Hand-over note: folding wall-mounted pull-up bar, after a visit to a home-fitness retailer

Their customers train in spare rooms and damp garages and want the wall back afterwards. The retailer expects 20,000 a year at a middle price, sold as a kit that the buyer assembles with ordinary keys and spanners.

**Use**
- Three pairs of grips: close (hands within 300 mm), wide (at least 750 mm apart, sloping down 10 to 20 degrees) and palms facing (450 to 600 mm apart). Each grip is 25 to 35 mm across and at least 120 mm long.
- User up to 120 kg, both hands anywhere on a pair of grips. Nothing may bend for good at 1.5 times that load, or under 120 N of sideways swing at the bar.
- A central hanging point for a bag or straps, and one point each side for resistance bands: 80 kg each. Bands are pulled straight down or up to 30 degrees out into the room.

**Room**
- Bar at least 380 mm off the wall. The whole product reaches out at most 700 mm in use and 250 mm folded, and is at most 1,100 mm wide.
- Ceilings may be only 350 mm above the bar. In use, nothing may stand more than 50 mm above the bar, where heads and shoulders go.

**Wall**
- Concrete or solid brick. Buyers drill 12 mm holes, 60 mm deep. No fixing may be pulled with more than 1.5 kN at the rated load.
- At most 14 kg with fixings, since it is lifted overhead to fit.

**Folding**
- One adult, no tools, no loose parts to lose. Shorter users complained about reach: releasing it should take no hand more than 90 mm above the bar's normal height, and under 70 N.
- A knock upward during training must not release it.
- It is folded after every session, so the joints must stay free without adjustment.

## Design

**What the load does**

A 120 kg user puts 590 N on each side. I take a hand as 90 mm wide, so its pull can act 45 mm from a grip's end. Two cases govern: hands at the ends of the wide grips, which bend the bar, and hands at the tips of the palms-facing grips, which load the frame and wall. Both must hold at 1.5 times. A third, one hand alone at a wide grip's end, isn't in the brief but sets the bar's size.

**Getting 450 mm of reach to fold flat**

1. *Two level arms, propped from below.* Ties from above would have to start within 50 mm of the bar's top. With the arms at the same height, they act only about 101 mm from the arm pivot and carry 590 × 497 / 101 = 2.9 kN. A strut from below acts 146 mm from the pivot and carries 590 × 497 / 146 = 2.0 kN.

2. *The arms fold down.* Folded up, the handles would stand about 500 mm above the bar's working height, and the ceiling may be at 350 mm. The arm pivots stand 85 mm from the wall and the strut pivots 33 mm, so the struts hang against the wall and the arms lie over them. Rubber buffers stop the arms at about 84 degrees. The knobs then stand furthest out: 85 + 379 cos 84.2° + 93.5 sin 84.2° = 216 mm.

3. *Two wall plates.* One plate across both arms would be 635 × 250 × 5 mm and weigh 6.2 kg. Two plates of 115 × 250 × 5 mm weigh 2.2 kg. The 4 kg saved keeps the product under 14 kg.

4. *Arms 520 mm apart.* This lies within the palms-facing range, so each handle is simply the arm's front end: a 30 × 4 mm tube welded through a 5 mm end plate. It is the bar's tube, so one grip and one plug fit both. At its root it sees 590 × 92 / 1,884 = 29 MPa.

**A catch that load closes**

5. *A notch, with no loose pin.* Pull-out pins can be lost or left out, overhead. Instead, a 16 mm cross pin in each strut rests in a notched catch under the arm. The notch opens toward the wall, so the strut's thrust and the frame's weight both seat the pin.

6. *A hook against knocks.* The notch's lower lip falls at 40 degrees to a hook. If the bar is pushed up, the pin runs down the lip and the hook should stop it after about 4 degrees. To fold, one hand lifts the frame by a handle while the other raises the tie tube that joins the struts, and the pins pass over the hooks. The price is lift: I estimate release at 15.6 degrees.

**A bar with holes at its worst place**

7. *Tube 30 × 4 mm in S355.* The clamp bolts pass through the bar at the arms, where the wide grips bend it most. The drilled section has a modulus of 1,020 mm³. A hand at the grip's end pulls 180 mm outside the hole: 590 × 180 / 1,020 = 104 MPa, or 156 MPa at 1.5 times, against a yield of 355. One-handed hanging at 120 kg sets the size: 1,180 × 180 / 1,020 = 208 MPa, or 312 at 1.5 times. A 25 × 4 mm tube has only 539 mm³. That one hand would bring it to about 344 MPa from the middle of the grip, almost yield, and past yield at the end: 1,180 × 180 / 539 = 394 MPa. At 30 mm, a 2.5 mm wall leaves 774 mm³ and reaches 412 MPa at 1.5 times. A solid bar gains 22% in modulus but weighs 5.4 kg against 2.5 kg.

8. *Clamped by knobs.* The bar lies in 3.5 mm deep saddles under two hand knobs. The M10 shanks through it stop it rolling when the sloping ends are loaded. The carriage bolts' square necks sit in plates welded under the arms, so they need no spanner.

9. *Hanging points.* An 8 mm wire eye passes through the bar's middle and is welded to it. Under 785 N the bar sees 785 × 520 / 4 / 1,197 = 85 MPa there. Each arm has a 6 mm wire loop underneath for bands.

**Stiff frame, free pivots**

10. *Arms 40 × 80 × 2 mm, struts 40 × 20 × 1.5 mm flat oval, both S235.* The arm sees only 590 × 277 / 9,740 = 17 MPa at the catch. In bending it is stronger than it need be, and that is where mass could be saved.

11. *Cross member.* An oval tube with a bolted flange at each end keeps the arms parallel. A 120 N swing puts 120 / 2 × 363 = 22 N m into each flange joint, and the 3 mm flange sees about 113 MPa. The tube sits 167 mm from the wall, leaving about 255 mm between it and the bar's grips.

12. *Sleeves in the M10 joints.* Each pivot bolt clamps its clevis onto a steel sleeve 0.6 mm longer than the arm or strut is wide. The nut can be fully tight while the pivot turns. Sleeves at the flange bolts keep them from crushing the arms.

**Making 20,000 a year**

Most pieces run at 40,000, so press tools and moulds pay.

- Plates and flanges: pierced and blanked, with rounded corners; the end plates laser-cut, because the 3.8 mm left on each side of the handle's hole is too narrow to pierce in 5 mm steel.
- Clevises and catches: 3 mm strip in progressive dies, inner bend radius 3 mm.
- Arms, struts, cross member, tie tube, handles, pins, sleeves: stock sections, sawn; arms and struts also drilled, and the arms' saddles milled.
- Bar: draw-bent at a radius of two diameters, then drilled clear of the bends.
- Eye and loops: bent from S355 wire.
- Tie tube's nuts: cold-headed and tapped.
- Steelwork: MIG welded in fixtures, then powder coated; sleeves zinc plated.
- Knobs (PA6 over a steel insert), arm covers (PP), strut plugs (TPE): injection moulded.
- Grips: foam tube cut to length, stretched over the steel.
- Bought: screws, nuts, washers, carriage bolts, saddle washers, knob inserts, buffers, caps, tube plugs, M8 expansion anchors.

**Putting it together**

1. Weld and coat the steel groups; fit covers, grips, plugs, caps, buffers and the pivots' sleeves.
2. Screw the struts to the tie tube and bolt them into the lower clevises.
3. Pass the flange bolts through the arms, slide their sleeves on from inside, and bolt on the cross member.
4. Bring this frame in with the pins over the hooks, and bolt it into the upper clevises.
5. Lay on the bar, pass the clamp bolts up, add the saddle washers and tighten the knobs.
6. Drill the wall, set the plugs, lift the frame to them and tighten eight M8 bolts.

**Check against the brief**

- Grips: met. Hands about 215, 833 and 520 mm apart; outer slope 15 degrees; 33 to 34 mm across, 135 mm long.
- 120 kg at 1.5 times: met by calculation in bar, handles, arms and struts; welds to be tested. The struts see 1.5 × 2,008 / 98 = 31 MPa at the pins' holes and the pins 1.5 × 1,004 × 12.8 / 402 = 48 MPa, against a yield of 235. Catches, clevises, end plates and wall plates still have to be worked out.
- Sideways 120 N: met by calculation in the flanges, at 113 MPa against 235; how firm it feels is to be tested.
- 80 kg points: bar met at 85 MPa. A band loop pulled at 30 degrees sees about 215 MPa, under the yield of 355; its welds, the eye's welds and the arm's 2 mm wall around the loop are to be tested. That wall's bending must be calculated first; if it would yield, the loop needs a plate between it and the arm.
- Bar off the wall: met, about 431 mm behind the grips.
- Reach 630 mm, folded 216 mm, width about 977 mm: met.
- Above the bar: met, 27 mm at the knobs. Under the ceiling: met; the knobs rise to about 149 mm above the bar's working height during folding.
- Fixings: met. 590 × 582 / 232 / 2 = 0.74 kN on each upper anchor; holding power in brick to be tested. Holes of 12 × 60 mm: met, as the plugs are 12 × 50 mm and the bolts reach 53 mm in.
- Mass: met as drawn, 13.2 kg against 14; open until the dampers are sized.
- Assembly with keys and spanners: met, with 5 and 6 mm hexagon keys and 13 and 17 mm spanners.
- One adult, no tools, no loose parts: met, but it takes both hands.
- Release lift: met by calculation, with the lifting hand on a handle. The handles lie 52 mm below the bar, so a hand next to the arm cover, 452 mm from the pivot, ends 452 × sin 15.6° − 52 = 70 mm above the bar's normal height. On the bar itself it would end at about 96 mm against 90, so the instructions must show the handle.
- Release force: met by calculation. 8.3 kg × 9.81 × 270 / 363 = 61 N at the bar and less at a handle, with the other hand carrying the struts.
- Upward knock: to be tested; I estimate that the hooks yield from about 700 N.
- Free joints, damp: to be tested.
- Price: not costed.

Weak spots I can't leave as they are:

- Braked folding: missed. Nothing brakes a frame that is let fall. Each arm needs a damper that acts only on the way down, so that release stays light; its size has to be worked out within the 0.8 kg left.
- Sure catching: missed. If the struts are held too low during set-up, the pins can stand on the hooks' points with the bar about 100 mm high. The user must check that the arms are level. That can be forgotten, so the catch itself must let no pin come to rest on a hook's point, and has to be tried at every strut height.

**Hooks and falling frame: still to be drawn**

The model that follows has neither of these two changes, and can't go on sale without them.

design.py (build123d, millimetres) builds the pieces and their assembly, and ends with product, the parts list, where each made piece names the folder of its shop programs. Its other words: bodies: what moves as one, the first standing still; joins: how the copies of a body hold; joints: a tree, each at 0 in the pose drawn; after: joints that move first; holds_by: the pair that keeps a setting, or hand, or load; stops: copies that meet at the end of a range; order: each copy with the way it comes from, and how far; show: about six seconds of the product at work; stands: false if it is held, hung or bolted down; mounted: what a wall, door or bench holds; along: threaded on before the wire is fixed; prop: only held or worked on; carries: the load of its use; yearly: how many are made in a year; spec: the ratings, loads, sizes and flows of such a product.

FILE: design.py
"""Folding wall-mounted pull-up bar. The wall is y = 0, the lower edge of the wall plates z = 0."""
from math import acos, atan2, cos, degrees, hypot, radians, sin, tan

from build123d import *


SPAN = 520  # between the arms' centres
M8, M10, M8_HOLE, M10_HOLE = 8, 10, 9, 10.5
WASHER_T, ANCHOR_WASHER_T = 2, 1.6  # ISO 7089 M10 and M8
SLEEVE_D, SLEEVE_WALL, SLEEVE_HOLE = 15, 2, 15.5  # pivot and flange bolts clamp on sleeves, so they crush no tube
COAT_ROOM = 0.4  # for two coats of powder, and to slip a sleeve into its clevis

# Wall plates and their anchors
PLATE_W, PLATE_H, PLATE_T, PLATE_R = 115, 250, 5, 5
ANCHOR_W, ANCHOR_H = 85, 215
ANCHOR_HOLE = 11  # play for holes drilled by hand in masonry
WALL_PLUG_D, WALL_PLUG_L = 12, 50

# Arms
ARM_W, ARM_H, ARM_R = 40, 80, 3
ARM_WALL = 2
ARM_Y, ARM_Z = -85, 210  # the pivot
ARM_TAIL, ARM_REACH = 15, 400  # behind and before the pivot
BOLT_PLATE_W, BOLT_PLATE_L = 34, 24  # takes the clamp bolt's pull to the arm's side walls
NECK_HOLE, NECK_R = 11.2, 1  # square, for the neck of a DIN 603 M10 bolt
END_T, END_R, END_INSET = 5, 2.5, 1  # end plate, set in for a corner weld
COVER_L, COVER_WALL, COVER_GAP, COVER_DRAFT = 30, 2, 0.3, 1
COVER_RIB_R, COVER_RIB_L, COVER_RIB_DRAFT, COVER_BITE = 1.3, 24, 0.5, 0.2  # crush ribs that grip the arm
TAIL_T = 2  # closes the arm's rear end
LOOP_D, LOOP_R, LOOP_DROP, LOOP_Y = 6, 9, 13, -415

# Struts, tie tube and cross member
OVAL_W, OVAL_H = 20, 40
OVAL_WALL = 1.5
STRUT_Y = -33
STRUT_Z, STRUT_ANGLE = 33, 21.5
STRUT_TAIL, STRUT_L = 12, 308  # behind and before the pivot
STRUT_PLUG_WALL, STRUT_PLUG_DEEP, STRUT_PLUG_BITE, STRUT_PLUG_DRAFT = 2, 12, 0.3, 1
TIE_AT, PIN_AT = 148, 292  # from the pivot
PIN_D, PIN_L = 16, 76
CAP_L, CAP_WALL = 12, 1.5
CAP_BITE = 0.6  # the soft cap is stretched over the pin
TIE_D = 22
TIE_WALL, TIE_HOLE = 1.5, 23  # the tie tube passes through the strut's inner wall
TUBE_NUT_L, TUBE_NUT_PROUD, TUBE_NUT_EDGE = 12, 1.5, 0.5
PIN_GAP, WELD_GAP = 0.25, 0.35  # on the diameter, where bright bar or tube is welded at a hole
CROSS_Y = -167
FLANGE_L, FLANGE_H, FLANGE_R, FLANGE_PITCH = 96, 45, 3, 65

# Pressed brackets
SHEET_T, SIDE_PLAY = 3, 0.5
BEND_R = 3  # the least for this strip
PILOT_D = 6  # locates a pressing in the die and in the welding fixture, and vents the cross member
ARM_CLEVIS_H, ARM_CLEVIS_NOSE = 60, 20
STRUT_CLEVIS_H, STRUT_CLEVIS_NOSE = 42, 15
SCALLOP_R, SCALLOP_DEEP = 12, 2.5
CATCH_FRONT, CATCH_REAR, CATCH_DEEP = -30, 12, 45  # from the notch's centre and the arm's underside
NOTCH_FLARE, NOTCH_NOSE = 22, 6
NOTCH_PLAY = 0.5  # round the pin
# The notch's lower lip falls to a hook, which catches the pin if the bar is pushed up; only struts raised by hand pass over it
HOOK_SLOPE, HOOK_AT, HOOK_TOP, HOOK_R = 40, 16.5, 4.5, 2  # behind and below the notch's centre
HOOK_RAMP, HOOK_POINT = 30, 26  # the hook's back, from upright, leads a low pin over it
HOOK_KNEE, HOOK_HEEL, HOOK_DEEP = -8, 5, 56  # the cheek's lower edge
RELIEF_W, RELIEF_END = 22, -8  # the web is cut back, so the strut's tip slides in along the arm and meets no edge

# Rubber buffers: folded, the arms lie on the struts and the struts on the wall
ARM_BUFFER_D, ARM_BUFFER_H, ARM_BUFFER_AT = 16, 15, -22  # in the catch's pilot hole
WALL_BUFFER_D, WALL_BUFFER_H, WALL_BUFFER_AT = 12, 6, 275  # from the strut's pivot; drilled through, so one strut serves both sides
STEM_HOLE, STEM_BARB, WALL_BUFFER_GRIP = PILOT_D, 4, 2

# Bar, handles and grips
BAR_D = 30
BAR_WALL = 4  # thick, for the clamp bolts' holes beside the overhanging ends
BAR_Y = -448
SADDLE_DEEP = 3.5  # the bar's seat in the arm, open for the clamp bolt
BAR_HALF, BAR_DROOP, BAR_BEND_R, BAR_END = 301, 15, 60, 171  # half the middle straight; each end's straight
GRIP_D, GRIP_L, GRIP_GAP = 33, 135, 80
GRIP_BORE = 29  # the foam is stretched over the tube
PLUG_HEAD, PLUG_DEEP = 3, 20  # the head is as wide as the grip, and stops it
PLUG_BITE = 0.1  # the ribs, well over size as sold, are drawn as they lie in the tube
SEAT_D, SEAT_T = 20, 2  # saddle washer between bar and knob
EYE_D = 8
EYE_R, EYE_NECK_R, EYE_DROP = 13.5, 12, 52.5  # the ring's centre lies so far below the top of the bar
EYE_HOLE, EYE_LEG = 8.2, 8.5  # the shank passes through the bar, the wire's other end stands beside it; both are welded

# Knobs
KNOB_D, KNOB_H, KNOB_SKIRT, KNOB_SHOULDER, KNOB_DRAFT = 50, 25, 18, 9, 1
KNOB_LOBES, FLUTE_R, FLUTE_DEEP = 6, 11, 4
KNOB_WALL, KNOB_HUB, KNOB_RIB = 3, 20, 1.8
INSERT_D = 14
INSERT_FLATS = 14.5

SIDES = (-1, 1)
ON_FLOOR, UNDER_FLOOR = (Align.CENTER, Align.CENTER, Align.MIN), (Align.CENTER, Align.CENTER, Align.MAX)
BEND_END = SHEET_T + BEND_R
ARM_GAP, STRUT_GAP = ARM_W + 2 * SIDE_PLAY, OVAL_W + 2 * SIDE_PLAY
ARM_SLEEVE_L, STRUT_SLEEVE_L = ARM_GAP - COAT_ROOM, STRUT_GAP - COAT_ROOM
FLANGE_SLEEVE_L = ARM_W - ARM_WALL  # from the flange to the inside of the arm's outer wall, which the bolt's head clamps on it
ARM_CLEVIS_REACH, STRUT_CLEVIS_REACH = -ARM_Y - PLATE_T, -STRUT_Y - PLATE_T
ARM_UNDER = ARM_Z - ARM_H / 2
FLANGE_YS = [CROSS_Y + s * FLANGE_PITCH / 2 for s in SIDES]
END_W, END_H = ARM_W - 2 * END_INSET, ARM_H - 2 * END_INSET
NOSE_Y = ARM_Y - ARM_REACH - END_T
HANDLE_L = 2 * END_T + COVER_WALL + GRIP_L
BAR_Z = ARM_Z + ARM_H / 2 + BAR_D / 2 - SADDLE_DEEP
CROSS_L = SPAN - ARM_W - 2 * SHEET_T
TIE_L = SPAN + OVAL_W - 2 * OVAL_WALL - 2 * TUBE_NUT_PROUD
TUBE_NUT_D = TIE_D - 2 * TIE_WALL - WELD_GAP
KNOB_RIM = KNOB_H - KNOB_SKIRT
COVER_DEEP = COVER_L - COVER_WALL
STRUT_HOLES = [(0, SLEEVE_HOLE), (TIE_AT, M8_HOLE), (PIN_AT, PIN_D + PIN_GAP)]
FLANGE_HOLES = [y - ARM_Y for y in FLANGE_YS]
EYE_NECKS = [degrees(acos((EYE_NECK_R + off) / (EYE_NECK_R + EYE_R))) for off in (0, EYE_LEG)]  # at the shank and at the leg
EYE_SHANK_L, EYE_LEG_L = (EYE_DROP - top - (EYE_NECK_R + EYE_R) * sin(radians(neck)) for top, neck in zip((0, BAR_D), EYE_NECKS))


def on_strut(distance):
    """y and z of the strut's axis, so far from its pivot."""
    return STRUT_Y - distance * cos(radians(STRUT_ANGLE)), STRUT_Z + distance * sin(radians(STRUT_ANGLE))


NOTCH_Y, NOTCH_Z = on_strut(PIN_AT - NOTCH_PLAY)  # the pin bears on the notch's end, in line with the strut
ARM_BUFFER_Y = NOTCH_Y + ARM_BUFFER_AT


def clevis_taper(height, reach, nose):
    """The angle, in radians, at which a cheek narrows from the bend to its round nose."""
    return acos(nose / hypot(height / 2, reach - BEND_END)) - atan2(reach - BEND_END, height / 2)


def clevis_cheek(height, reach, nose):
    """Corners (x, z, radius) of a tapered cheek."""
    apex = reach + nose / sin(clevis_taper(height, reach, nose))
    return [(height / 2, 0, 0), (height / 2, BEND_END, 0), (0, apex, nose), (-height / 2, BEND_END, 0), (-height / 2, 0, 0)]


def catch_cheek():
    """Corners (x, z, radius) of a cheek whose notch opens toward the wall: a flared upper lip, and a lower one that ends in a hook."""
    radius, middle = PIN_D / 2 + NOTCH_PLAY, ARM_UNDER - NOTCH_Z
    flare, slope, ramp = radians(NOTCH_FLARE), radians(HOOK_SLOPE), radians(HOOK_RAMP)

    def lip(angle, x):
        return (radius + x * sin(angle)) / cos(angle)

    apex = -(lip(flare, 0) + lip(slope, 0)) / (tan(flare) + tan(slope))
    barb = middle + HOOK_TOP + HOOK_R - HOOK_R / tan(ramp / 2)
    return [(CATCH_REAR, 0, 0), (CATCH_REAR, middle - lip(flare, CATCH_REAR), NOTCH_NOSE), (apex, middle + lip(slope, apex), radius),
            (HOOK_AT, middle + lip(slope, HOOK_AT), radius), (HOOK_AT, barb, HOOK_R),
            (HOOK_POINT, barb + (HOOK_POINT - HOOK_AT) / tan(ramp), SHEET_T / 2), (HOOK_HEEL, HOOK_DEEP, radius),
            (HOOK_KNEE, CATCH_DEEP, radius), (CATCH_FRONT, CATCH_DEEP, HOOK_R), (CATCH_FRONT, 0, 0)]


def u_bracket(gap, cheek, reach=None, pilot=0):
    """A U with its web on z = 0 and its cheeks to both sides of y; a pivot hole at reach."""
    size = 3 * max(z for _, z, _ in cheek)
    with BuildPart() as bracket:
        with BuildSketch(Plane.XZ):
            with BuildLine():
                FilletPolyline(*[c[:2] for c in cheek], radius=[c[2] for c in cheek], close=True)
            make_face()
            if reach:
                with Locations((0, reach)):
                    Circle(M10_HOLE / 2, mode=Mode.SUBTRACT)
        extrude(amount=gap, both=True)
        with BuildSketch(Plane.YZ):
            with Locations((0, size / 2)):
                RectangleRounded(gap + 2 * SHEET_T, size, BEND_END)
                RectangleRounded(gap, size - 2 * SHEET_T, BEND_R, mode=Mode.SUBTRACT)
        extrude(amount=size, both=True, mode=Mode.INTERSECT)
        with Locations((pilot, 0)):
            Hole(PILOT_D / 2)
    return bracket.part


def round_tube(d, wall, length):
    with BuildPart() as tube:
        with BuildSketch():
            Circle(d / 2)
            Circle(d / 2 - wall, mode=Mode.SUBTRACT)
        extrude(amount=length)
    return tube.part


def oval_tube(length):
    with BuildPart() as tube:
        with BuildSketch():
            SlotOverall(OVAL_H, OVAL_W, rotation=90)
            SlotOverall(OVAL_H - 2 * OVAL_WALL, OVAL_W - 2 * OVAL_WALL, rotation=90, mode=Mode.SUBTRACT)
        extrude(amount=length)
    return tube.part


def make_wall_plate():
    with BuildPart() as plate:
        with BuildSketch():
            RectangleRounded(PLATE_W, PLATE_H, PLATE_R)
            with GridLocations(ANCHOR_W, ANCHOR_H, 2, 2):
                Circle(ANCHOR_HOLE / 2, mode=Mode.SUBTRACT)
        extrude(amount=PLATE_T)
    return plate.part


def make_arm_clevis():
    return u_bracket(ARM_GAP, clevis_cheek(ARM_CLEVIS_H, ARM_CLEVIS_REACH, ARM_CLEVIS_NOSE), ARM_CLEVIS_REACH)


def make_strut_clevis():
    with BuildPart() as clevis:
        add(u_bracket(STRUT_GAP, clevis_cheek(STRUT_CLEVIS_H, STRUT_CLEVIS_REACH, STRUT_CLEVIS_NOSE), STRUT_CLEVIS_REACH))
        with GridLocations(STRUT_CLEVIS_H + 2 * (SCALLOP_R - SCALLOP_DEEP), 0, 2, 1):
            Cylinder(SCALLOP_R, 2 * SHEET_T, mode=Mode.SUBTRACT)
    return clevis.part


def make_catch():
    """Welded under the arm along both bends."""
    with BuildPart() as catch:
        add(u_bracket(ARM_GAP, catch_cheek(), pilot=ARM_BUFFER_AT))
        with BuildSketch():
            with Locations((CATCH_REAR, 0)):
                RectangleRounded(2 * (CATCH_REAR - RELIEF_END), RELIEF_W, SHEET_T)
        extrude(amount=SHEET_T, mode=Mode.SUBTRACT)
    return catch.part


def make_arm(side=1):
    """The origin is the pivot; the arm points to -y, and its outer wall lies to that side of x."""
    with BuildPart() as arm:
        with BuildSketch(Plane.XZ.offset(-ARM_TAIL)):
            RectangleRounded(ARM_W, ARM_H, ARM_R)
            RectangleRounded(ARM_W - 2 * ARM_WALL, ARM_H - 2 * ARM_WALL, ARM_R - ARM_WALL, mode=Mode.SUBTRACT)
        extrude(amount=ARM_TAIL + ARM_REACH)
        with BuildSketch(Plane.YZ):
            Circle(SLEEVE_HOLE / 2)
            with Locations(*[(y, 0) for y in FLANGE_HOLES]):
                Circle(M10_HOLE / 2)
            with Locations((BAR_Y - ARM_Y, BAR_Z - ARM_Z)):  # the saddle
                Circle(BAR_D / 2)
        extrude(amount=ARM_W, both=True, mode=Mode.SUBTRACT)
        with BuildSketch(Plane.YZ):  # the flange sleeves go in through the inner wall
            with Locations(*[(y, 0) for y in FLANGE_HOLES]):
                Circle(SLEEVE_HOLE / 2)
        extrude(amount=-side * ARM_W, mode=Mode.SUBTRACT)
        with BuildSketch():
            with Locations((0, BAR_Y - ARM_Y)):  # clears the clamp bolt's neck
                Circle(SLEEVE_HOLE / 2)
            with Locations((0, ARM_BUFFER_Y - ARM_Y)):
                Circle(STEM_HOLE / 2)
        extrude(amount=-ARM_H, mode=Mode.SUBTRACT)
    return arm.part


def make_left_arm():
    return make_arm(-1)


def make_end_plate():
    with BuildPart() as plate:
        with BuildSketch():
            RectangleRounded(END_W, END_H, END_R)
            Circle((BAR_D + WELD_GAP) / 2, mode=Mode.SUBTRACT)
        extrude(amount=END_T)
    return plate.part


def make_tail_plate():
    with BuildPart() as plate:
        with BuildSketch():
            RectangleRounded(END_W, END_H, END_R)
        extrude(amount=TAIL_T)
    return plate.part


def make_bolt_plate():
    with BuildPart() as plate:
        with BuildSketch():
            RectangleRounded(BOLT_PLATE_W, BOLT_PLATE_L, END_R)
            RectangleRounded(NECK_HOLE, NECK_HOLE, NECK_R, mode=Mode.SUBTRACT)
        extrude(amount=SHEET_T)
    return plate.part


def make_handle():
    return round_tube(BAR_D, BAR_WALL, HANDLE_L)


def cover_body(grow, top):
    """A drafted block, grow larger than the arm at z = 0."""
    mouth = 2 * (grow + COVER_DEEP * tan(radians(COVER_DRAFT)))
    with BuildPart() as body:
        with BuildSketch(Plane.XY.offset(-COVER_DEEP)):
            RectangleRounded(ARM_W + mouth, ARM_H + mouth, ARM_R + grow / 2)
        extrude(amount=COVER_DEEP + top, taper=COVER_DRAFT)
        fillet(body.faces().sort_by(Axis.Z)[-1].edges(), COVER_WALL / 2)
    return body.part


def make_arm_cover():
    """Pushed over the arm up to the end plate, whose face is z = 0."""
    slope = tan(radians(COVER_RIB_DRAFT))
    rib, rib_end = COVER_RIB_R - END_T * slope - COVER_BITE, COVER_RIB_R - COVER_RIB_L * slope
    with BuildPart() as cover:
        add(cover_body(COVER_GAP + COVER_WALL, COVER_WALL))
        add(cover_body(COVER_GAP, 0), mode=Mode.SUBTRACT)
        Hole(BAR_D / 2 + COVER_GAP)
        with Locations(*GridLocations(ARM_W + 2 * rib, ARM_H / 3, 2, 3), *GridLocations(ARM_W / 2, ARM_H + 2 * rib, 2, 2)):
            Cone(rib_end, COVER_RIB_R, COVER_RIB_L, align=UNDER_FLOOR)
            with Locations((0, 0, -COVER_RIB_L)):  # a lead-in
                Cone(rib_end / 10, rib_end, 3 * rib_end, align=UNDER_FLOOR)
    return cover.part


def make_band_loop():
    with BuildPart() as loop:
        with BuildLine(Plane.XZ):
            Line((-LOOP_R, 0), (-LOOP_R, -LOOP_DROP))
            CenterArc((0, -LOOP_DROP), LOOP_R, 180, 180)
            Line((LOOP_R, -LOOP_DROP), (LOOP_R, 0))
        with BuildSketch():
            with Locations((-LOOP_R, 0)):
                Circle(LOOP_D / 2)
        sweep()
    return loop.part


def make_strut():
    """Along z from its pivot; the outer side is +x."""
    with BuildPart() as strut:
        with Locations((0, 0, -STRUT_TAIL)):
            add(oval_tube(STRUT_TAIL + STRUT_L))
        with BuildSketch(Plane.YZ):
            for along, d in STRUT_HOLES:
                with Locations((0, along)):
                    Circle(d / 2)
        extrude(amount=OVAL_W, both=True, mode=Mode.SUBTRACT)
        with BuildSketch(Plane.YZ):
            with Locations((0, TIE_AT)):
                Circle(TIE_HOLE / 2)
        extrude(amount=-OVAL_W, mode=Mode.SUBTRACT)
        with BuildSketch(Plane.XZ):
            with Locations((0, WALL_BUFFER_AT)):
                Circle(STEM_HOLE / 2)
        extrude(amount=OVAL_H, both=True, mode=Mode.SUBTRACT)
    return strut.part


def make_strut_plug():
    """The tube's end is z = 0; the skirt is notched round the sleeve or the pin."""
    inset = 2 * (OVAL_WALL - STRUT_PLUG_BITE)
    with BuildPart() as plug:
        with BuildSketch():
            SlotOverall(OVAL_H - inset, OVAL_W - inset, rotation=90)
            SlotOverall(OVAL_H - inset - 2 * STRUT_PLUG_WALL, OVAL_W - inset - 2 * STRUT_PLUG_WALL, rotation=90, mode=Mode.SUBTRACT)
        extrude(amount=-STRUT_PLUG_DEEP, taper=STRUT_PLUG_DRAFT)
        chamfer(plug.faces().sort_by(Axis.Z)[0].outer_wire().edges(), 2 * STRUT_PLUG_BITE)
        with Locations((0, 0, -STRUT_PLUG_DEEP)):
            Cylinder(PIN_D / 2 + NOTCH_PLAY, OVAL_W, rotation=(0, 90, 0), mode=Mode.SUBTRACT)
        with BuildSketch():
            SlotOverall(OVAL_H, OVAL_W, rotation=90)
        extrude(amount=STRUT_PLUG_WALL)
        fillet(plug.faces().sort_by(Axis.Z)[-1].edges(), STRUT_PLUG_WALL / 2)
    return plug.part


def make_catch_pin():
    with BuildPart() as pin:
        Cylinder(PIN_D / 2, PIN_L)
    return pin.part


def make_tie_tube():
    return round_tube(TIE_D, TIE_WALL, TIE_L)


def make_tube_nut():
    with BuildPart() as nut:
        with Locations((0, 0, -TUBE_NUT_L / 2)):
            Cylinder(TUBE_NUT_D / 2, TUBE_NUT_L)
        chamfer(nut.edges().filter_by(GeomType.CIRCLE), TUBE_NUT_EDGE)
        Hole(M8 / 2)
    return nut.part


def make_arm_sleeve():
    return round_tube(SLEEVE_D, SLEEVE_WALL, ARM_SLEEVE_L)


def make_strut_sleeve():
    return round_tube(SLEEVE_D, SLEEVE_WALL, STRUT_SLEEVE_L)


def make_flange_sleeve():
    return round_tube(SLEEVE_D, SLEEVE_WALL, FLANGE_SLEEVE_L)


def make_cross_member():
    return oval_tube(CROSS_L)


def make_flange():
    with BuildPart() as flange:
        with BuildSketch():
            RectangleRounded(FLANGE_L, FLANGE_H, FLANGE_R)
            Circle(PILOT_D / 2, mode=Mode.SUBTRACT)
            with GridLocations(FLANGE_PITCH, 0, 2, 1):
                Circle(M10_HOLE / 2, mode=Mode.SUBTRACT)
        extrude(amount=SHEET_T)
    return flange.part


def bar_tip(side):
    """The plane of one of the bar's ends, its z pointing out of the tube."""
    droop = radians(BAR_DROOP)
    way = Vector(side * cos(droop), 0, -sin(droop))
    bend_end = Vector(side * (BAR_HALF + BAR_BEND_R * sin(droop)), 0, BAR_BEND_R * (cos(droop) - 1))
    return Plane(bend_end + way * BAR_END, x_dir=(0, 1, 0), z_dir=way)


def make_bar():
    knee = BAR_HALF + BAR_BEND_R * tan(radians(BAR_DROOP / 2))
    with BuildPart() as bar:
        with BuildLine():
            FilletPolyline(bar_tip(-1).origin, (-knee, 0, 0), (knee, 0, 0), bar_tip(1).origin, radius=BAR_BEND_R)
        with BuildSketch(bar_tip(-1)):
            Circle(BAR_D / 2)
            Circle(BAR_D / 2 - BAR_WALL, mode=Mode.SUBTRACT)
        sweep()
        with GridLocations(SPAN, 0, 2, 1):
            Hole(M10_HOLE / 2)
        Hole(EYE_HOLE / 2)
    return bar.part


def make_eye():
    """The top of the shank is the origin."""
    shank, leg = EYE_NECKS
    with BuildPart() as eye:
        with BuildLine(Plane.XZ):
            Line((0, 0), (0, -EYE_SHANK_L))
            CenterArc((EYE_NECK_R, -EYE_SHANK_L), EYE_NECK_R, 180, shank)
            CenterArc((0, -EYE_DROP), EYE_R, shank, -180 - shank - leg)
            CenterArc((-EYE_LEG - EYE_NECK_R, -BAR_D - EYE_LEG_L), EYE_NECK_R, -leg, leg)
            Line((-EYE_LEG, -BAR_D - EYE_LEG_L), (-EYE_LEG, -BAR_D))
        with BuildSketch():
            Circle(EYE_D / 2)
        sweep()
    return eye.part


def make_grip():
    return round_tube(GRIP_D, (GRIP_D - GRIP_BORE) / 2, GRIP_L)

def knob_dome(inset):
    """The fluted head, or the hollow in it."""
    flute = FLUTE_R + inset
    with BuildPart() as dome:
        with BuildSketch(Plane.XY.offset(KNOB_RIM)):
            Circle(KNOB_D / 2 - inset)
        extrude(amount=KNOB_SKIRT - inset, taper=KNOB_DRAFT)
        fillet(dome.edges().sort_by(Axis.Z)[-1], KNOB_SHOULDER - inset)
        with PolarLocations(KNOB_D / 2 - FLUTE_DEEP + FLUTE_R, KNOB_LOBES):
            Cone(flute, flute + KNOB_H * tan(radians(KNOB_DRAFT)), KNOB_H, align=ON_FLOOR, mode=Mode.SUBTRACT)
    return dome.part

def make_knob():
    with BuildPart() as knob:
        add(knob_dome(0))
        add(knob_dome(KNOB_WALL), mode=Mode.SUBTRACT)
        with BuildSketch():
            Circle(KNOB_HUB / 2)
        extrude(amount=KNOB_H - KNOB_WALL, taper=-KNOB_DRAFT)
        with BuildSketch(Plane.XY.offset(KNOB_H - KNOB_WALL)):  # ribs from the hub to the flutes
            Rectangle(KNOB_D - 2 * FLUTE_DEEP - KNOB_WALL, KNOB_RIB)
        rib = extrude(amount=-KNOB_SKIRT / 2, taper=KNOB_DRAFT, mode=Mode.PRIVATE)
        with PolarLocations(0, KNOB_LOBES // 2, angular_range=180):
            add(rib)
        add(make_knob_insert(), mode=Mode.SUBTRACT)
        Hole(INSERT_D / 2)
    return knob.part


# Bought parts
def button_screw(d, length):
    """ISO 7380."""
    head, high, key = 1.75 * d, 0.55 * d, {8: 5, 10: 6}[d]
    with BuildPart() as screw:
        with BuildSketch(Plane.XZ):
            with BuildLine():
                Polyline((0.35 * d, high), (0, high), (0, -length), (d / 2 - 0.6, -length), (d / 2, 0.6 - length), (d / 2, 0), (head / 2, 0), (head / 2, 0.15 * high))
                RadiusArc((head / 2, 0.15 * high), (0.35 * d, high), -0.9 * d)
            make_face()
        revolve(axis=Axis.Z)
        with BuildSketch(Plane.XY.offset(high)):
            RegularPolygon(key / 2, 6, major_radius=False)
        extrude(amount=-0.6 * high, mode=Mode.SUBTRACT)
    return screw.part


def hexagon(flats, high):
    """A hexagon on z = 0 with its corners turned off."""
    with BuildPart() as block:
        Cylinder(flats / 2 / cos(radians(30)), high, align=ON_FLOOR)
        chamfer(block.edges().filter_by(GeomType.CIRCLE), 0.06 * flats)
        with BuildSketch():
            RegularPolygon(flats / 2, 6, major_radius=False)
        extrude(amount=high, mode=Mode.INTERSECT)
    return block.part


def make_knob_insert():
    """Moulding insert: round ends, a hexagon between them."""
    with BuildPart() as insert:
        Cylinder(INSERT_D / 2, KNOB_H, align=ON_FLOOR)
        with BuildSketch(Plane.XY.offset(KNOB_H / 4)):
            RegularPolygon(INSERT_FLATS / 2, 6, major_radius=False)
        extrude(amount=KNOB_H / 2)
        Hole(M10 / 2)
    return insert.part


def make_lock_nut():
    """DIN 985 M10."""
    with BuildPart() as nut:
        add(hexagon(17, 7))
        Cylinder(8, 10, align=ON_FLOOR)
        fillet(nut.edges().sort_by(Axis.Z)[-1], 1.5)
        Hole(M10 / 2)
    return nut.part


def make_anchor_bolt():
    """ISO 4017 M8 x 60."""
    with BuildPart() as bolt:
        Cylinder(M8 / 2, 60, align=UNDER_FLOOR)
        chamfer(bolt.edges().sort_by(Axis.Z)[0], 0.6)
        add(hexagon(13, 5.3))
    return bolt.part


def make_clamp_bolt():
    """DIN 603 M10 x 130."""
    with BuildPart() as bolt:
        with Locations((0, 0, 5 - 17)):
            Sphere(17)
        split(bisect_by=Plane.XY)
        Box(10, 10, 6, align=UNDER_FLOOR)
        Cylinder(M10 / 2, 130, align=UNDER_FLOOR)
        chamfer(bolt.edges().sort_by(Axis.Z)[0], 0.9)
    return bolt.part


def make_wall_plug():
    # A slit expansion sleeve and its M8 cone nut, as one piece and unspread
    with BuildPart() as plug:
        add(round_tube(WALL_PLUG_D, 2, WALL_PLUG_L))
        chamfer(plug.edges().group_by(Axis.Z)[-1].sort_by(SortBy.RADIUS)[-1], 1)
        for plane in (Plane.XZ, Plane.YZ):
            with BuildSketch(plane):
                with Locations((0, 0.5 * WALL_PLUG_L)):
                    Rectangle(1.5, 0.6 * WALL_PLUG_L)
                with Locations((0, 0.8 * WALL_PLUG_L)):
                    Circle(2)
            extrude(amount=WALL_PLUG_D, both=True, mode=Mode.SUBTRACT)
    return plug.part


def make_tube_plug():
    """The tube's end is z = 0."""
    bore = BAR_D / 2 - BAR_WALL + PLUG_BITE / 2
    with BuildPart() as plug:
        with Locations((0, 0, PLUG_HEAD / 2)):
            Cylinder(GRIP_D / 2, PLUG_HEAD)
        fillet(plug.edges().sort_by(Axis.Z)[-1], 0.6 * PLUG_HEAD)
        with Locations((0, 0, -PLUG_DEEP)):
            add(round_tube(2 * bore - 2.4, 1.6, PLUG_DEEP))
        with Locations(*[(0, 0, -PLUG_DEEP * k / 4.5) for k in range(1, 5)]):
            add(round_tube(2 * bore, 2, 0.9))
    return plug.part


def make_saddle_washer():
    """Flat on top; the crown of the bar is z = 0."""
    with BuildPart() as washer:
        with Locations((0, 0, SEAT_T)):
            Cylinder(SEAT_D / 2, BAR_D / 2, align=UNDER_FLOOR)
        with Locations((0, 0, -BAR_D / 2)):
            Cylinder(BAR_D / 2, BAR_D, rotation=(0, 90, 0), mode=Mode.SUBTRACT)
        Hole(M10_HOLE / 2)
    return washer.part


def make_pin_cap():
    """The pin's end is z = 0."""
    with BuildPart() as cap:
        with Locations((0, 0, CAP_WALL - CAP_L / 2)):
            Cylinder(PIN_D / 2 + CAP_WALL, CAP_L)
        fillet(cap.edges().sort_by(Axis.Z)[-1], 1)
        Cylinder((PIN_D - CAP_BITE) / 2, CAP_L, align=UNDER_FLOOR, mode=Mode.SUBTRACT)
    return cap.part


def stem_buffer(d, high, grip):
    """A push-in rubber buffer on z = 0, its barb under a wall of that grip."""
    stem = STEM_HOLE / 2
    with BuildPart() as buffer:
        Cone(d / 2, d / 2 - high / 6, high, align=ON_FLOOR)
        fillet(buffer.edges().sort_by(Axis.Z)[-1], d / 4)
        Cylinder(stem, grip, align=UNDER_FLOOR)
        with Locations((0, 0, -grip)):
            Cone(0.6 * stem, 1.25 * stem, STEM_BARB, align=UNDER_FLOOR)
    return buffer.part


def make_arm_buffer():
    return stem_buffer(ARM_BUFFER_D, ARM_BUFFER_H, SHEET_T + ARM_WALL)


def make_wall_buffer():
    return stem_buffer(WALL_BUFFER_D, WALL_BUFFER_H, WALL_BUFFER_GRIP)


def at(origin, z_dir, x_dir):
    return Plane(origin, x_dir=x_dir, z_dir=z_dir).location


def frontward(x, y, z):
    """A piece's z points away from the wall."""
    return at((x, y, z), (0, -1, 0), (1, 0, 0))


def outward(side, off, y, z):
    """On that side's arm or strut, off its middle plane; a piece's z points outward."""
    return at((side * (SPAN / 2 + off), y, z), (side, 0, 0), (0, side, 0))


def strut_place(side):
    return at((side * SPAN / 2, STRUT_Y, STRUT_Z), (0, -cos(radians(STRUT_ANGLE)), sin(radians(STRUT_ANGLE))), (side, 0, 0))


XS = [s * SPAN / 2 for s in SIDES]
ANCHORS = [(x + i * ANCHOR_W / 2, (PLATE_H + k * ANCHOR_H) / 2) for x in XS for i in SIDES for k in SIDES]
# Each M10 joint: side, half its grip outside and inside, y, z
ARM_PIVOTS = [(s, ARM_GAP / 2 + SHEET_T, ARM_GAP / 2 + SHEET_T, ARM_Y, ARM_Z) for s in SIDES]
STRUT_PIVOTS = [(s, STRUT_GAP / 2 + SHEET_T, STRUT_GAP / 2 + SHEET_T, STRUT_Y, STRUT_Z) for s in SIDES]
FLANGE_JOINTS = [(s, ARM_W / 2, ARM_W / 2 + SHEET_T, y, ARM_Z) for s in SIDES for y in FLANGE_YS]
M10_JOINTS = ARM_PIVOTS + STRUT_PIVOTS + FLANGE_JOINTS

if __name__ == "__main__":
    flip = Rot(180, 0, 0)
    bar_place = Pos(0, BAR_Y, BAR_Z)
    bar_top = BAR_Z + BAR_D / 2
    tube_ends = [frontward(x, NOSE_Y - COVER_WALL - GRIP_L, ARM_Z) for x in XS] + [bar_place * bar_tip(s).location for s in SIDES]
    inner_grips = [bar_place * at((s * GRIP_GAP / 2, 0, 0), (s, 0, 0), (0, 1, 0)) for s in SIDES]
    knob_places = [Pos(x, BAR_Y, bar_top + SEAT_T) * Rot(0, 0, 180 / KNOB_LOBES) for x in XS]
    washer, anchor_washer = round_tube(20, 4.75, WASHER_T), round_tube(16, 3.8, ANCHOR_WASHER_T)
    grip, knob, lock_nut, wall_plug, anchor_bolt = make_grip(), make_knob(), make_lock_nut(), make_wall_plug(), make_anchor_bolt()
    assembly = Compound(children=[
        *[frontward(x, 0, PLATE_H / 2) * make_wall_plate() for x in XS],  # Wall plate
        *[frontward(x, -PLATE_T, ARM_Z) * Rot(0, 0, 90) * make_arm_clevis() for x in XS],  # Arm clevis
        *[frontward(x, -PLATE_T, STRUT_Z) * Rot(0, 0, 90) * make_strut_clevis() for x in XS],  # Strut clevis
        Pos(XS[0], ARM_Y, ARM_Z) * make_left_arm(),  # Left arm-1
        Pos(XS[1], ARM_Y, ARM_Z) * make_arm(),  # Arm-1
        *[frontward(x, NOSE_Y + END_T, ARM_Z) * make_end_plate() for x in XS],  # End plate
        *[frontward(x, NOSE_Y + 2 * END_T, ARM_Z) * make_handle() for x in XS],  # Handle
        *[frontward(x, NOSE_Y, ARM_Z) * make_arm_cover() for x in XS],  # Arm cover
        *[frontward(x, ARM_Y + ARM_TAIL, ARM_Z) * flip * make_tail_plate() for x in XS],  # Tail plate
        *[Pos(x, BAR_Y, ARM_UNDER - SHEET_T) * make_bolt_plate() for x in XS],  # Bolt plate
        *[at((x, NOTCH_Y, ARM_UNDER), (0, 0, -1), (0, 1, 0)) * make_catch() for x in XS],  # Catch
        *[Pos(x, ARM_BUFFER_Y, ARM_UNDER - SHEET_T) * flip * make_arm_buffer() for x in XS],  # Arm buffer
        *[Pos(x, LOOP_Y, ARM_UNDER) * make_band_loop() for x in XS],  # Band loop
        *[strut_place(s) * make_strut() for s in SIDES],  # Strut
        *[strut_place(s) * end * make_strut_plug() for s in SIDES for end in (Pos(0, 0, -STRUT_TAIL) * flip, Pos(0, 0, STRUT_L))],  # Strut plug
        *[strut_place(s) * at((0, -s * OVAL_H / 2, WALL_BUFFER_AT), (0, -s, 0), (1, 0, 0)) * make_wall_buffer() for s in SIDES],  # Wall buffer
        *[outward(s, 0, *on_strut(PIN_AT)) * make_catch_pin() for s in SIDES],  # Catch pin
        *[outward(s, 0, *on_strut(PIN_AT)) * turn * Pos(0, 0, PIN_L / 2) * make_pin_cap() for s in SIDES for turn in (Rot(), flip)],  # Pin cap
        at((-TIE_L / 2, *on_strut(TIE_AT)), (1, 0, 0), (0, 1, 0)) * make_tie_tube(),  # Tie tube-1
        *[outward(s, OVAL_W / 2 - OVAL_WALL, *on_strut(TIE_AT)) * make_tube_nut() for s in SIDES],  # Tube nut
        *[outward(s, OVAL_W / 2, *on_strut(TIE_AT)) * button_screw(M8, 16) for s in SIDES],  # Tie screw
        at((-CROSS_L / 2, CROSS_Y, ARM_Z), (1, 0, 0), (0, 1, 0)) * make_cross_member(),  # Cross member-1
        *[outward(s, -ARM_W / 2 - SHEET_T, CROSS_Y, ARM_Z) * make_flange() for s in SIDES],  # Flange
        *[outward(s, -ARM_SLEEVE_L / 2, ARM_Y, ARM_Z) * make_arm_sleeve() for s in SIDES],  # Arm sleeve
        *[outward(s, -STRUT_SLEEVE_L / 2, STRUT_Y, STRUT_Z) * make_strut_sleeve() for s in SIDES],  # Strut sleeve
        *[outward(s, -ARM_W / 2, y, ARM_Z) * make_flange_sleeve() for s in SIDES for y in FLANGE_YS],  # Flange sleeve
        *[outward(s, out, y, z) * button_screw(M10, 65) for s, out, _, y, z in ARM_PIVOTS],  # Arm bolt
        *[outward(s, out, y, z) * button_screw(M10, 45) for s, out, _, y, z in STRUT_PIVOTS],  # Strut bolt
        *[outward(s, out, y, z) * button_screw(M10, 60) for s, out, _, y, z in FLANGE_JOINTS],  # Flange bolt
        *[outward(s, -inside, y, z) * flip * washer for s, _, inside, y, z in M10_JOINTS],  # Washer
        *[outward(s, -inside - WASHER_T, y, z) * flip * lock_nut for s, _, inside, y, z in M10_JOINTS],  # Lock nut
        bar_place * make_bar(),  # Bar-1
        Pos(0, BAR_Y, bar_top) * make_eye(),  # Eye-1
        *[place * flip * grip for place in tube_ends],  # Grip
        *[place * grip for place in inner_grips],  # Grip
        *[place * make_tube_plug() for place in tube_ends],  # Tube plug
        *[Pos(x, BAR_Y, ARM_UNDER - SHEET_T) * flip * make_clamp_bolt() for x in XS],  # Clamp bolt
        *[Pos(x, BAR_Y, bar_top) * make_saddle_washer() for x in XS],  # Saddle washer
        *[place * knob for place in knob_places],  # Knob
        *[place * make_knob_insert() for place in knob_places],  # Knob insert
        *[frontward(x, 0, z) * flip * wall_plug for x, z in ANCHORS],  # Wall plug
        *[frontward(x, -PLATE_T, z) * anchor_washer for x, z in ANCHORS],  # Anchor washer
        *[frontward(x, -PLATE_T - ANCHOR_WASHER_T, z) * anchor_bolt for x, z in ANCHORS],  # Anchor bolt
    ])


S235, S355 = "mild steel S235", "structural steel S355"


def made(folder, material=S235, finish="light grey paint", **more):
    return {"folder": folder, "material": material, "finish": finish, **more}


def steel(name, grams, male, d, pitch, z0, z1):
    return {"bought": name, "material": "zinc steel", "finish": "zinc steel", "grams": grams,
            "threads": [{"male": male, "d": d, "pitch": pitch, "from": [0, 0, z0], "to": [0, 0, z1]}]}


def plastic(name, material, grams):
    return {"bought": name, "material": material, "finish": "black plastic", "grams": grams}


def copies(name, *numbers):
    return [f"{name}-{n}" for n in numbers or (1, 2)]


def put(names, way=None, travel=None):
    return {"put": names, "from": way, "travel": travel} if way else {"put": names}


UP, DOWN, FRONT, BACK = [0, 0, 1], [0, 0, -1], [0, -1, 0], [0, 1, 0]
OUT = {1: [-1, 0, 0], 2: [1, 0, 0]}
IN = {1: OUT[2], 2: OUT[1]}
EIGHT = range(1, 9)
ARMS = {1: "Left arm-1", 2: "Arm-1"}
FOLDED, UPRIGHT = -84.2, 88  # the arms on their buffers, and with the knobs at the wall
PLUMB, ON_WALL = -90 - STRUT_ANGLE, -112.9  # the struts
HOOKED, RAISED, LIFTED = ({"fold": arms, "prop": struts} for arms, struts in ((4, 1.8), (4.9, 4.7), (17, 13.1)))  # pins in, before and past the hooks


def nut(joint, side):
    return [put([f"Washer-{joint}"], IN[side], 20), put([f"Lock nut-{joint}"], IN[side], 20)]


def bolted(bolt, joint, side):
    return [put([bolt], OUT[side], 70), *nut(joint, side)]


def side_joins(n):
    welds = [("Arm clevis", "Wall plate"), ("Strut clevis", "Wall plate"), ("Handle", "End plate"), ("Catch pin", "Strut")]  # all MIG
    pushed = [("Grip", "Handle"), ("Tube plug", "Handle")]
    return [*[[f"{a}-{n}", f"{b}-{n}", "weld"] for a, b in welds],
            *[[f"{name}-{n}", ARMS[n], "weld"] for name in ("End plate", "Tail plate", "Bolt plate", "Catch", "Band loop")],
            [f"Tube nut-{n}", "Tie tube-1", "weld"], [f"Flange-{n}", "Cross member-1", "weld"],
            *[[f"{a}-{n}", f"{b}-{n}", "press"] for a, b in pushed],
            *[[name, "Bar-1", "press"] for name in (f"Grip-{n + 2}", f"Grip-{n + 4}", f"Tube plug-{n + 2}")],
            *[[cap, f"Catch pin-{n}", "press"] for cap in copies("Pin cap", 2 * n - 1, 2 * n)],
            *[[plug, f"Strut-{n}", "press"] for plug in copies("Strut plug", 2 * n - 1, 2 * n)],
            [f"Arm cover-{n}", ARMS[n], "press"], [f"Arm buffer-{n}", ARMS[n], "snap"], [f"Wall buffer-{n}", f"Strut-{n}", "snap"],
            [f"Knob-{n}", f"Knob insert-{n}", "overmould"]]


def side_groups(n):
    along = Vector(0, *on_strut(1)) - Vector(0, *on_strut(0))
    return [
        {"group": f"wall bracket {n}", "steps": [put([f"Wall plate-{n}"]), put([f"Arm clevis-{n}", f"Strut clevis-{n}"], FRONT, 20)]},
        {"group": f"nose {n}", "steps": [put([f"End plate-{n}"]), put([f"Handle-{n}"], FRONT, 20)]},
        {"group": f"arm {n}", "steps": [
            put([ARMS[n]]), put([f"@nose {n}"], FRONT, 20), put([f"Tail plate-{n}"], BACK, 20),
            put([f"Catch-{n}", f"Band loop-{n}", f"Bolt plate-{n}"], DOWN, 20), put([f"Arm buffer-{n}"], DOWN, 20),
            put([f"Arm cover-{n}"], FRONT, 180), put([f"Grip-{n}"], FRONT, 150), put([f"Tube plug-{n}"], FRONT, 30),
            put([f"Arm sleeve-{n}", *copies("Flange bolt", 2 * n - 1, 2 * n)], OUT[n], 70), put(copies("Flange sleeve", 2 * n - 1, 2 * n), IN[n], 70)]},
        {"group": f"strut {n}", "steps": [
            put([f"Strut-{n}"]), put([f"Catch pin-{n}"], OUT[n], 60), put([f"Pin cap-{2 * n - 1}"], OUT[n], 20), put([f"Pin cap-{2 * n}"], IN[n], 20),
            put([f"Strut sleeve-{n}"], OUT[n], 30), put([f"Strut plug-{2 * n - 1}"], list(-along), 20), put([f"Strut plug-{2 * n}"], list(along), 20),
            put([f"Wall buffer-{n}"], [0, -along.Z, along.Y], 20)]},
        {"group": f"knob {n}", "steps": [put([f"Knob insert-{n}"]), put([f"Knob-{n}"], UP, 30)]}]  # moulded round the insert, not pushed on


product = {
    "name": "Folding wall-mounted pull-up bar",
    "yearly": 20000,
    "pieces": {
        "Wall plate": made("wall_plate"),
        "Arm clevis": made("arm_clevis"),
        "Strut clevis": made("strut_clevis"),
        "Arm": made("arm"),
        "Left arm": made("left_arm"),
        "End plate": made("end_plate", S355),
        "Tail plate": made("tail_plate"),
        "Bolt plate": made("bolt_plate"),
        "Handle": made("handle", S355),
        "Arm cover": made("arm_cover", "PP", "dark grey plastic"),
        "Catch": made("catch"),
        "Band loop": made("band_loop", S355),
        "Strut": made("strut"),
        "Strut plug": made("strut_plug", "TPE", "black plastic"),
        "Catch pin": made("catch_pin"),
        "Tie tube": made("tie_tube"),
        "Tube nut": made("tube_nut", "cold-heading steel C10C", threads=[{"male": False, "d": 8, "pitch": 1.25, "from": [0, 0, 0], "to": [0, 0, -TUBE_NUT_L]}]),
        "Cross member": made("cross_member"),
        "Flange": made("flange"),
        "Arm sleeve": made("arm_sleeve", S355, "zinc steel"),
        "Strut sleeve": made("strut_sleeve", S355, "zinc steel"),
        "Flange sleeve": made("flange_sleeve", S355, "zinc steel"),
        "Bar": made("bar", S355),
        "Eye": made("eye", S355),
        "Grip": made("grip", "foam", "dark grey plastic"),
        "Knob": made("knob", "PA6", "dark grey plastic"),
        "Knob insert": steel("hexagon moulding insert M10 x 25, zinc plated", 17, False, 10, 1.5, 0, KNOB_H),
        "Saddle washer": {"bought": "saddle washer M10 for tube dia. 30, zinc plated", "material": "zinc steel", "finish": "zinc steel", "grams": 6},
        "Tube plug": plastic("ribbed handlebar end plug, head 33, for bore 22", "polyethylene", 4),
        "Arm buffer": plastic("push-in rubber buffer 16 x 15, for hole 6, grip 5", "rubber", 3),
        "Wall buffer": plastic("push-in rubber buffer 12 x 6, for hole 6, grip 2", "rubber", 1),
        "Pin cap": plastic("soft end cap over dia. 16, 12 long", "TPE", 1),
        "Tie screw": {"bought": "ISO7380 M8x16", "finish": "zinc steel"},  # with a thread-locking patch
        "Arm bolt": {"bought": "ISO7380 M10x65", "finish": "zinc steel"},
        "Strut bolt": {"bought": "ISO7380 M10x45", "finish": "zinc steel"},
        "Flange bolt": {"bought": "ISO7380 M10x60", "finish": "zinc steel"},  # all three pass the nut's nylon ring by three to four pitches
        "Washer": {"bought": "ISO7089 M10"},
        "Lock nut": steel("nylon-insert nut M10, DIN 985, zinc plated", 11, False, 10, 1.5, 0, 10),
        "Clamp bolt": steel("carriage bolt M10 x 130, DIN 603, class 4.6, zinc plated", 88, True, 10, 1.5, -130, -98),
        "Wall plug": steel("expansion anchor sleeve M8, 12 x 50, zinc plated", 20, False, 8, 1.25, 0.8 * WALL_PLUG_L, WALL_PLUG_L),
        "Anchor washer": {"bought": "ISO7089 M8"},
        "Anchor bolt": {"bought": "ISO4017 M8x60"},
    },
    "bodies": {
        "wall": copies("Wall plate"),
        "arms": [*[c for name in ("Arm buffer", "End plate", "Handle", "Arm cover", "Tail plate", "Bolt plate", "Saddle washer", "Catch", "Band loop", "Flange", "Clamp bolt", "Knob", "Knob insert") for c in copies(name)],
                 *ARMS.values(), "Cross member-1", "Bar-1", "Eye-1", *copies("Grip", *range(1, 7)), *copies("Tube plug", 1, 2, 3, 4),
                 *copies("Flange bolt", 1, 2, 3, 4), *copies("Flange sleeve", 1, 2, 3, 4), *copies("Washer", 5, 6, 7, 8), *copies("Lock nut", 5, 6, 7, 8)],
        "struts": [*copies("Strut"), *copies("Strut plug", 1, 2, 3, 4), *copies("Wall buffer"),
                   *copies("Catch pin"), *copies("Pin cap", 1, 2, 3, 4), "Tie tube-1", *copies("Tube nut"), *copies("Tie screw")],
    },
    "joins": [*side_joins(1), *side_joins(2), ["Eye-1", "Bar-1", "weld"]],
    "joints": [  # one hand lifts the bar while the other raises the tie tube; then the struts are lowered, and the arms on them
        # The catch holds both joints at 0 only; while they move, the user's hands hold them
        {"name": "fold", "type": "hinge", "on": "wall", "moves": "arms", "at": [0, ARM_Y, ARM_Z], "axis": [-1, 0, 0],
         "range": [FOLDED, UPRIGHT], "after": {"prop": ON_WALL}, "holds_by": ["Catch-1", "Catch pin-1"]},
        {"name": "prop", "type": "hinge", "on": "wall", "moves": "struts", "at": [0, STRUT_Y, STRUT_Z], "axis": [-1, 0, 0],
         "range": [ON_WALL, 13.3], "after": {"fold": LIFTED["fold"]}, "holds_by": ["Catch-1", "Catch pin-1"]},
    ],
    "stops": [{"joint": "fold", "at": FOLDED, "between": ["Arm buffer-1", "Strut-1"]}],

    "order": [
        *side_groups(1), *side_groups(2),
        {"group": "tie", "steps": [put(["Tie tube-1"]), *[put([f"Tube nut-{n}"], OUT[n], 20) for n in OUT]]},
        {"group": "prop", "steps": [put(["@tie"]), *[put([name], OUT[n], 30) for n in OUT for name in (f"@strut {n}", f"Tie screw-{n}")]]},
        {"group": "cross", "steps": [put(["Cross member-1"]), *[put([f"Flange-{n}"], OUT[n], 20) for n in OUT]]},
        {"group": "frame", "steps": [put(["@cross"]), *[step for n in OUT for step in (put([f"@arm {n}"], OUT[n], 30), *nut(2 * n + 3, n), *nut(2 * n + 4, n))]]},
        {"group": "bar", "steps": [
            put(["Bar-1"]), put(["Eye-1"], DOWN, 40), *[{"put": [grip], "along": "Bar-1"} for grip in copies("Grip", 5, 6)],
            *[put([name], list(bar_tip(s).z_dir), 150) for s, n in zip(SIDES, (3, 4)) for name in (f"Grip-{n}", f"Tube plug-{n}")]]},
        put(["@prop"]),
        *[step for n in OUT for step in (put([f"@wall bracket {n}"], BACK, 60), *bolted(f"Strut bolt-{n}", n + 2, n))],
        {"put": ["@frame"], "path": [[0, -14, -4.3], [0, -60, 0]]},  # the pins pass over the hooks
        *[step for n in OUT for step in bolted(f"Arm bolt-{n}", n, n)],
        put(["@bar"], UP, 60), put(copies("Clamp bolt"), DOWN, 140), put(copies("Saddle washer"), UP, 30),
        *[put([f"@knob {n}"], UP, 30) for n in OUT],
        put(copies("Wall plug", *EIGHT), BACK, 20),  # the plugs are set in the wall and the frame is lifted to them
        *[{"put": copies(name, *row), "path": [[0, -65, 0], [0, 0, rise]]}
          for name in ("Anchor washer", "Anchor bolt") for row, rise in ((EIGHT[::2], -60), (EIGHT[1::2], 100))],
    ],

    "show": [
        {"move": HOOKED, "seconds": 0.4},
        {"move": {"prop": 3.9}, "seconds": 0.3},
        {"move": RAISED, "seconds": 0.1},
        {"move": LIFTED, "seconds": 0.5},
        {"move": {"prop": PLUMB}, "seconds": 0.9},
        {"move": {"fold": FOLDED, "prop": ON_WALL}, "seconds": 1.2},
        {"move": {"fold": LIFTED["fold"], "prop": PLUMB}, "seconds": 1.2},
        {"move": LIFTED, "seconds": 0.9},
        {"move": RAISED, "seconds": 0.5},
        {"move": {"fold": 0, "prop": 0}, "seconds": 0.3},
    ],
    "carries": [  # 120 kg shared by two hands, 80 kg on the eye or a loop
        {"on": copies("Grip", 5, 6), "newtons": 1180}, {"on": copies("Handle"), "newtons": 1180},
        {"on": ["Grip-2"], "newtons": 590}, {"on": ["Grip-4"], "newtons": 590},
        {"on": ["Eye-1"], "newtons": 785}, {"on": ["Band loop-2"], "newtons": 785},
        {"on": ["Band loop-1"], "newtons": 785, "way": [0, -0.5, -0.87]}],  # a band pulled out into the room
    "spec": {"size": [975, None, 305], "grams": 13200},
    "stands": False,
    "mounted": [*copies("Wall plate"), *copies("Wall plug", *EIGHT)],
}
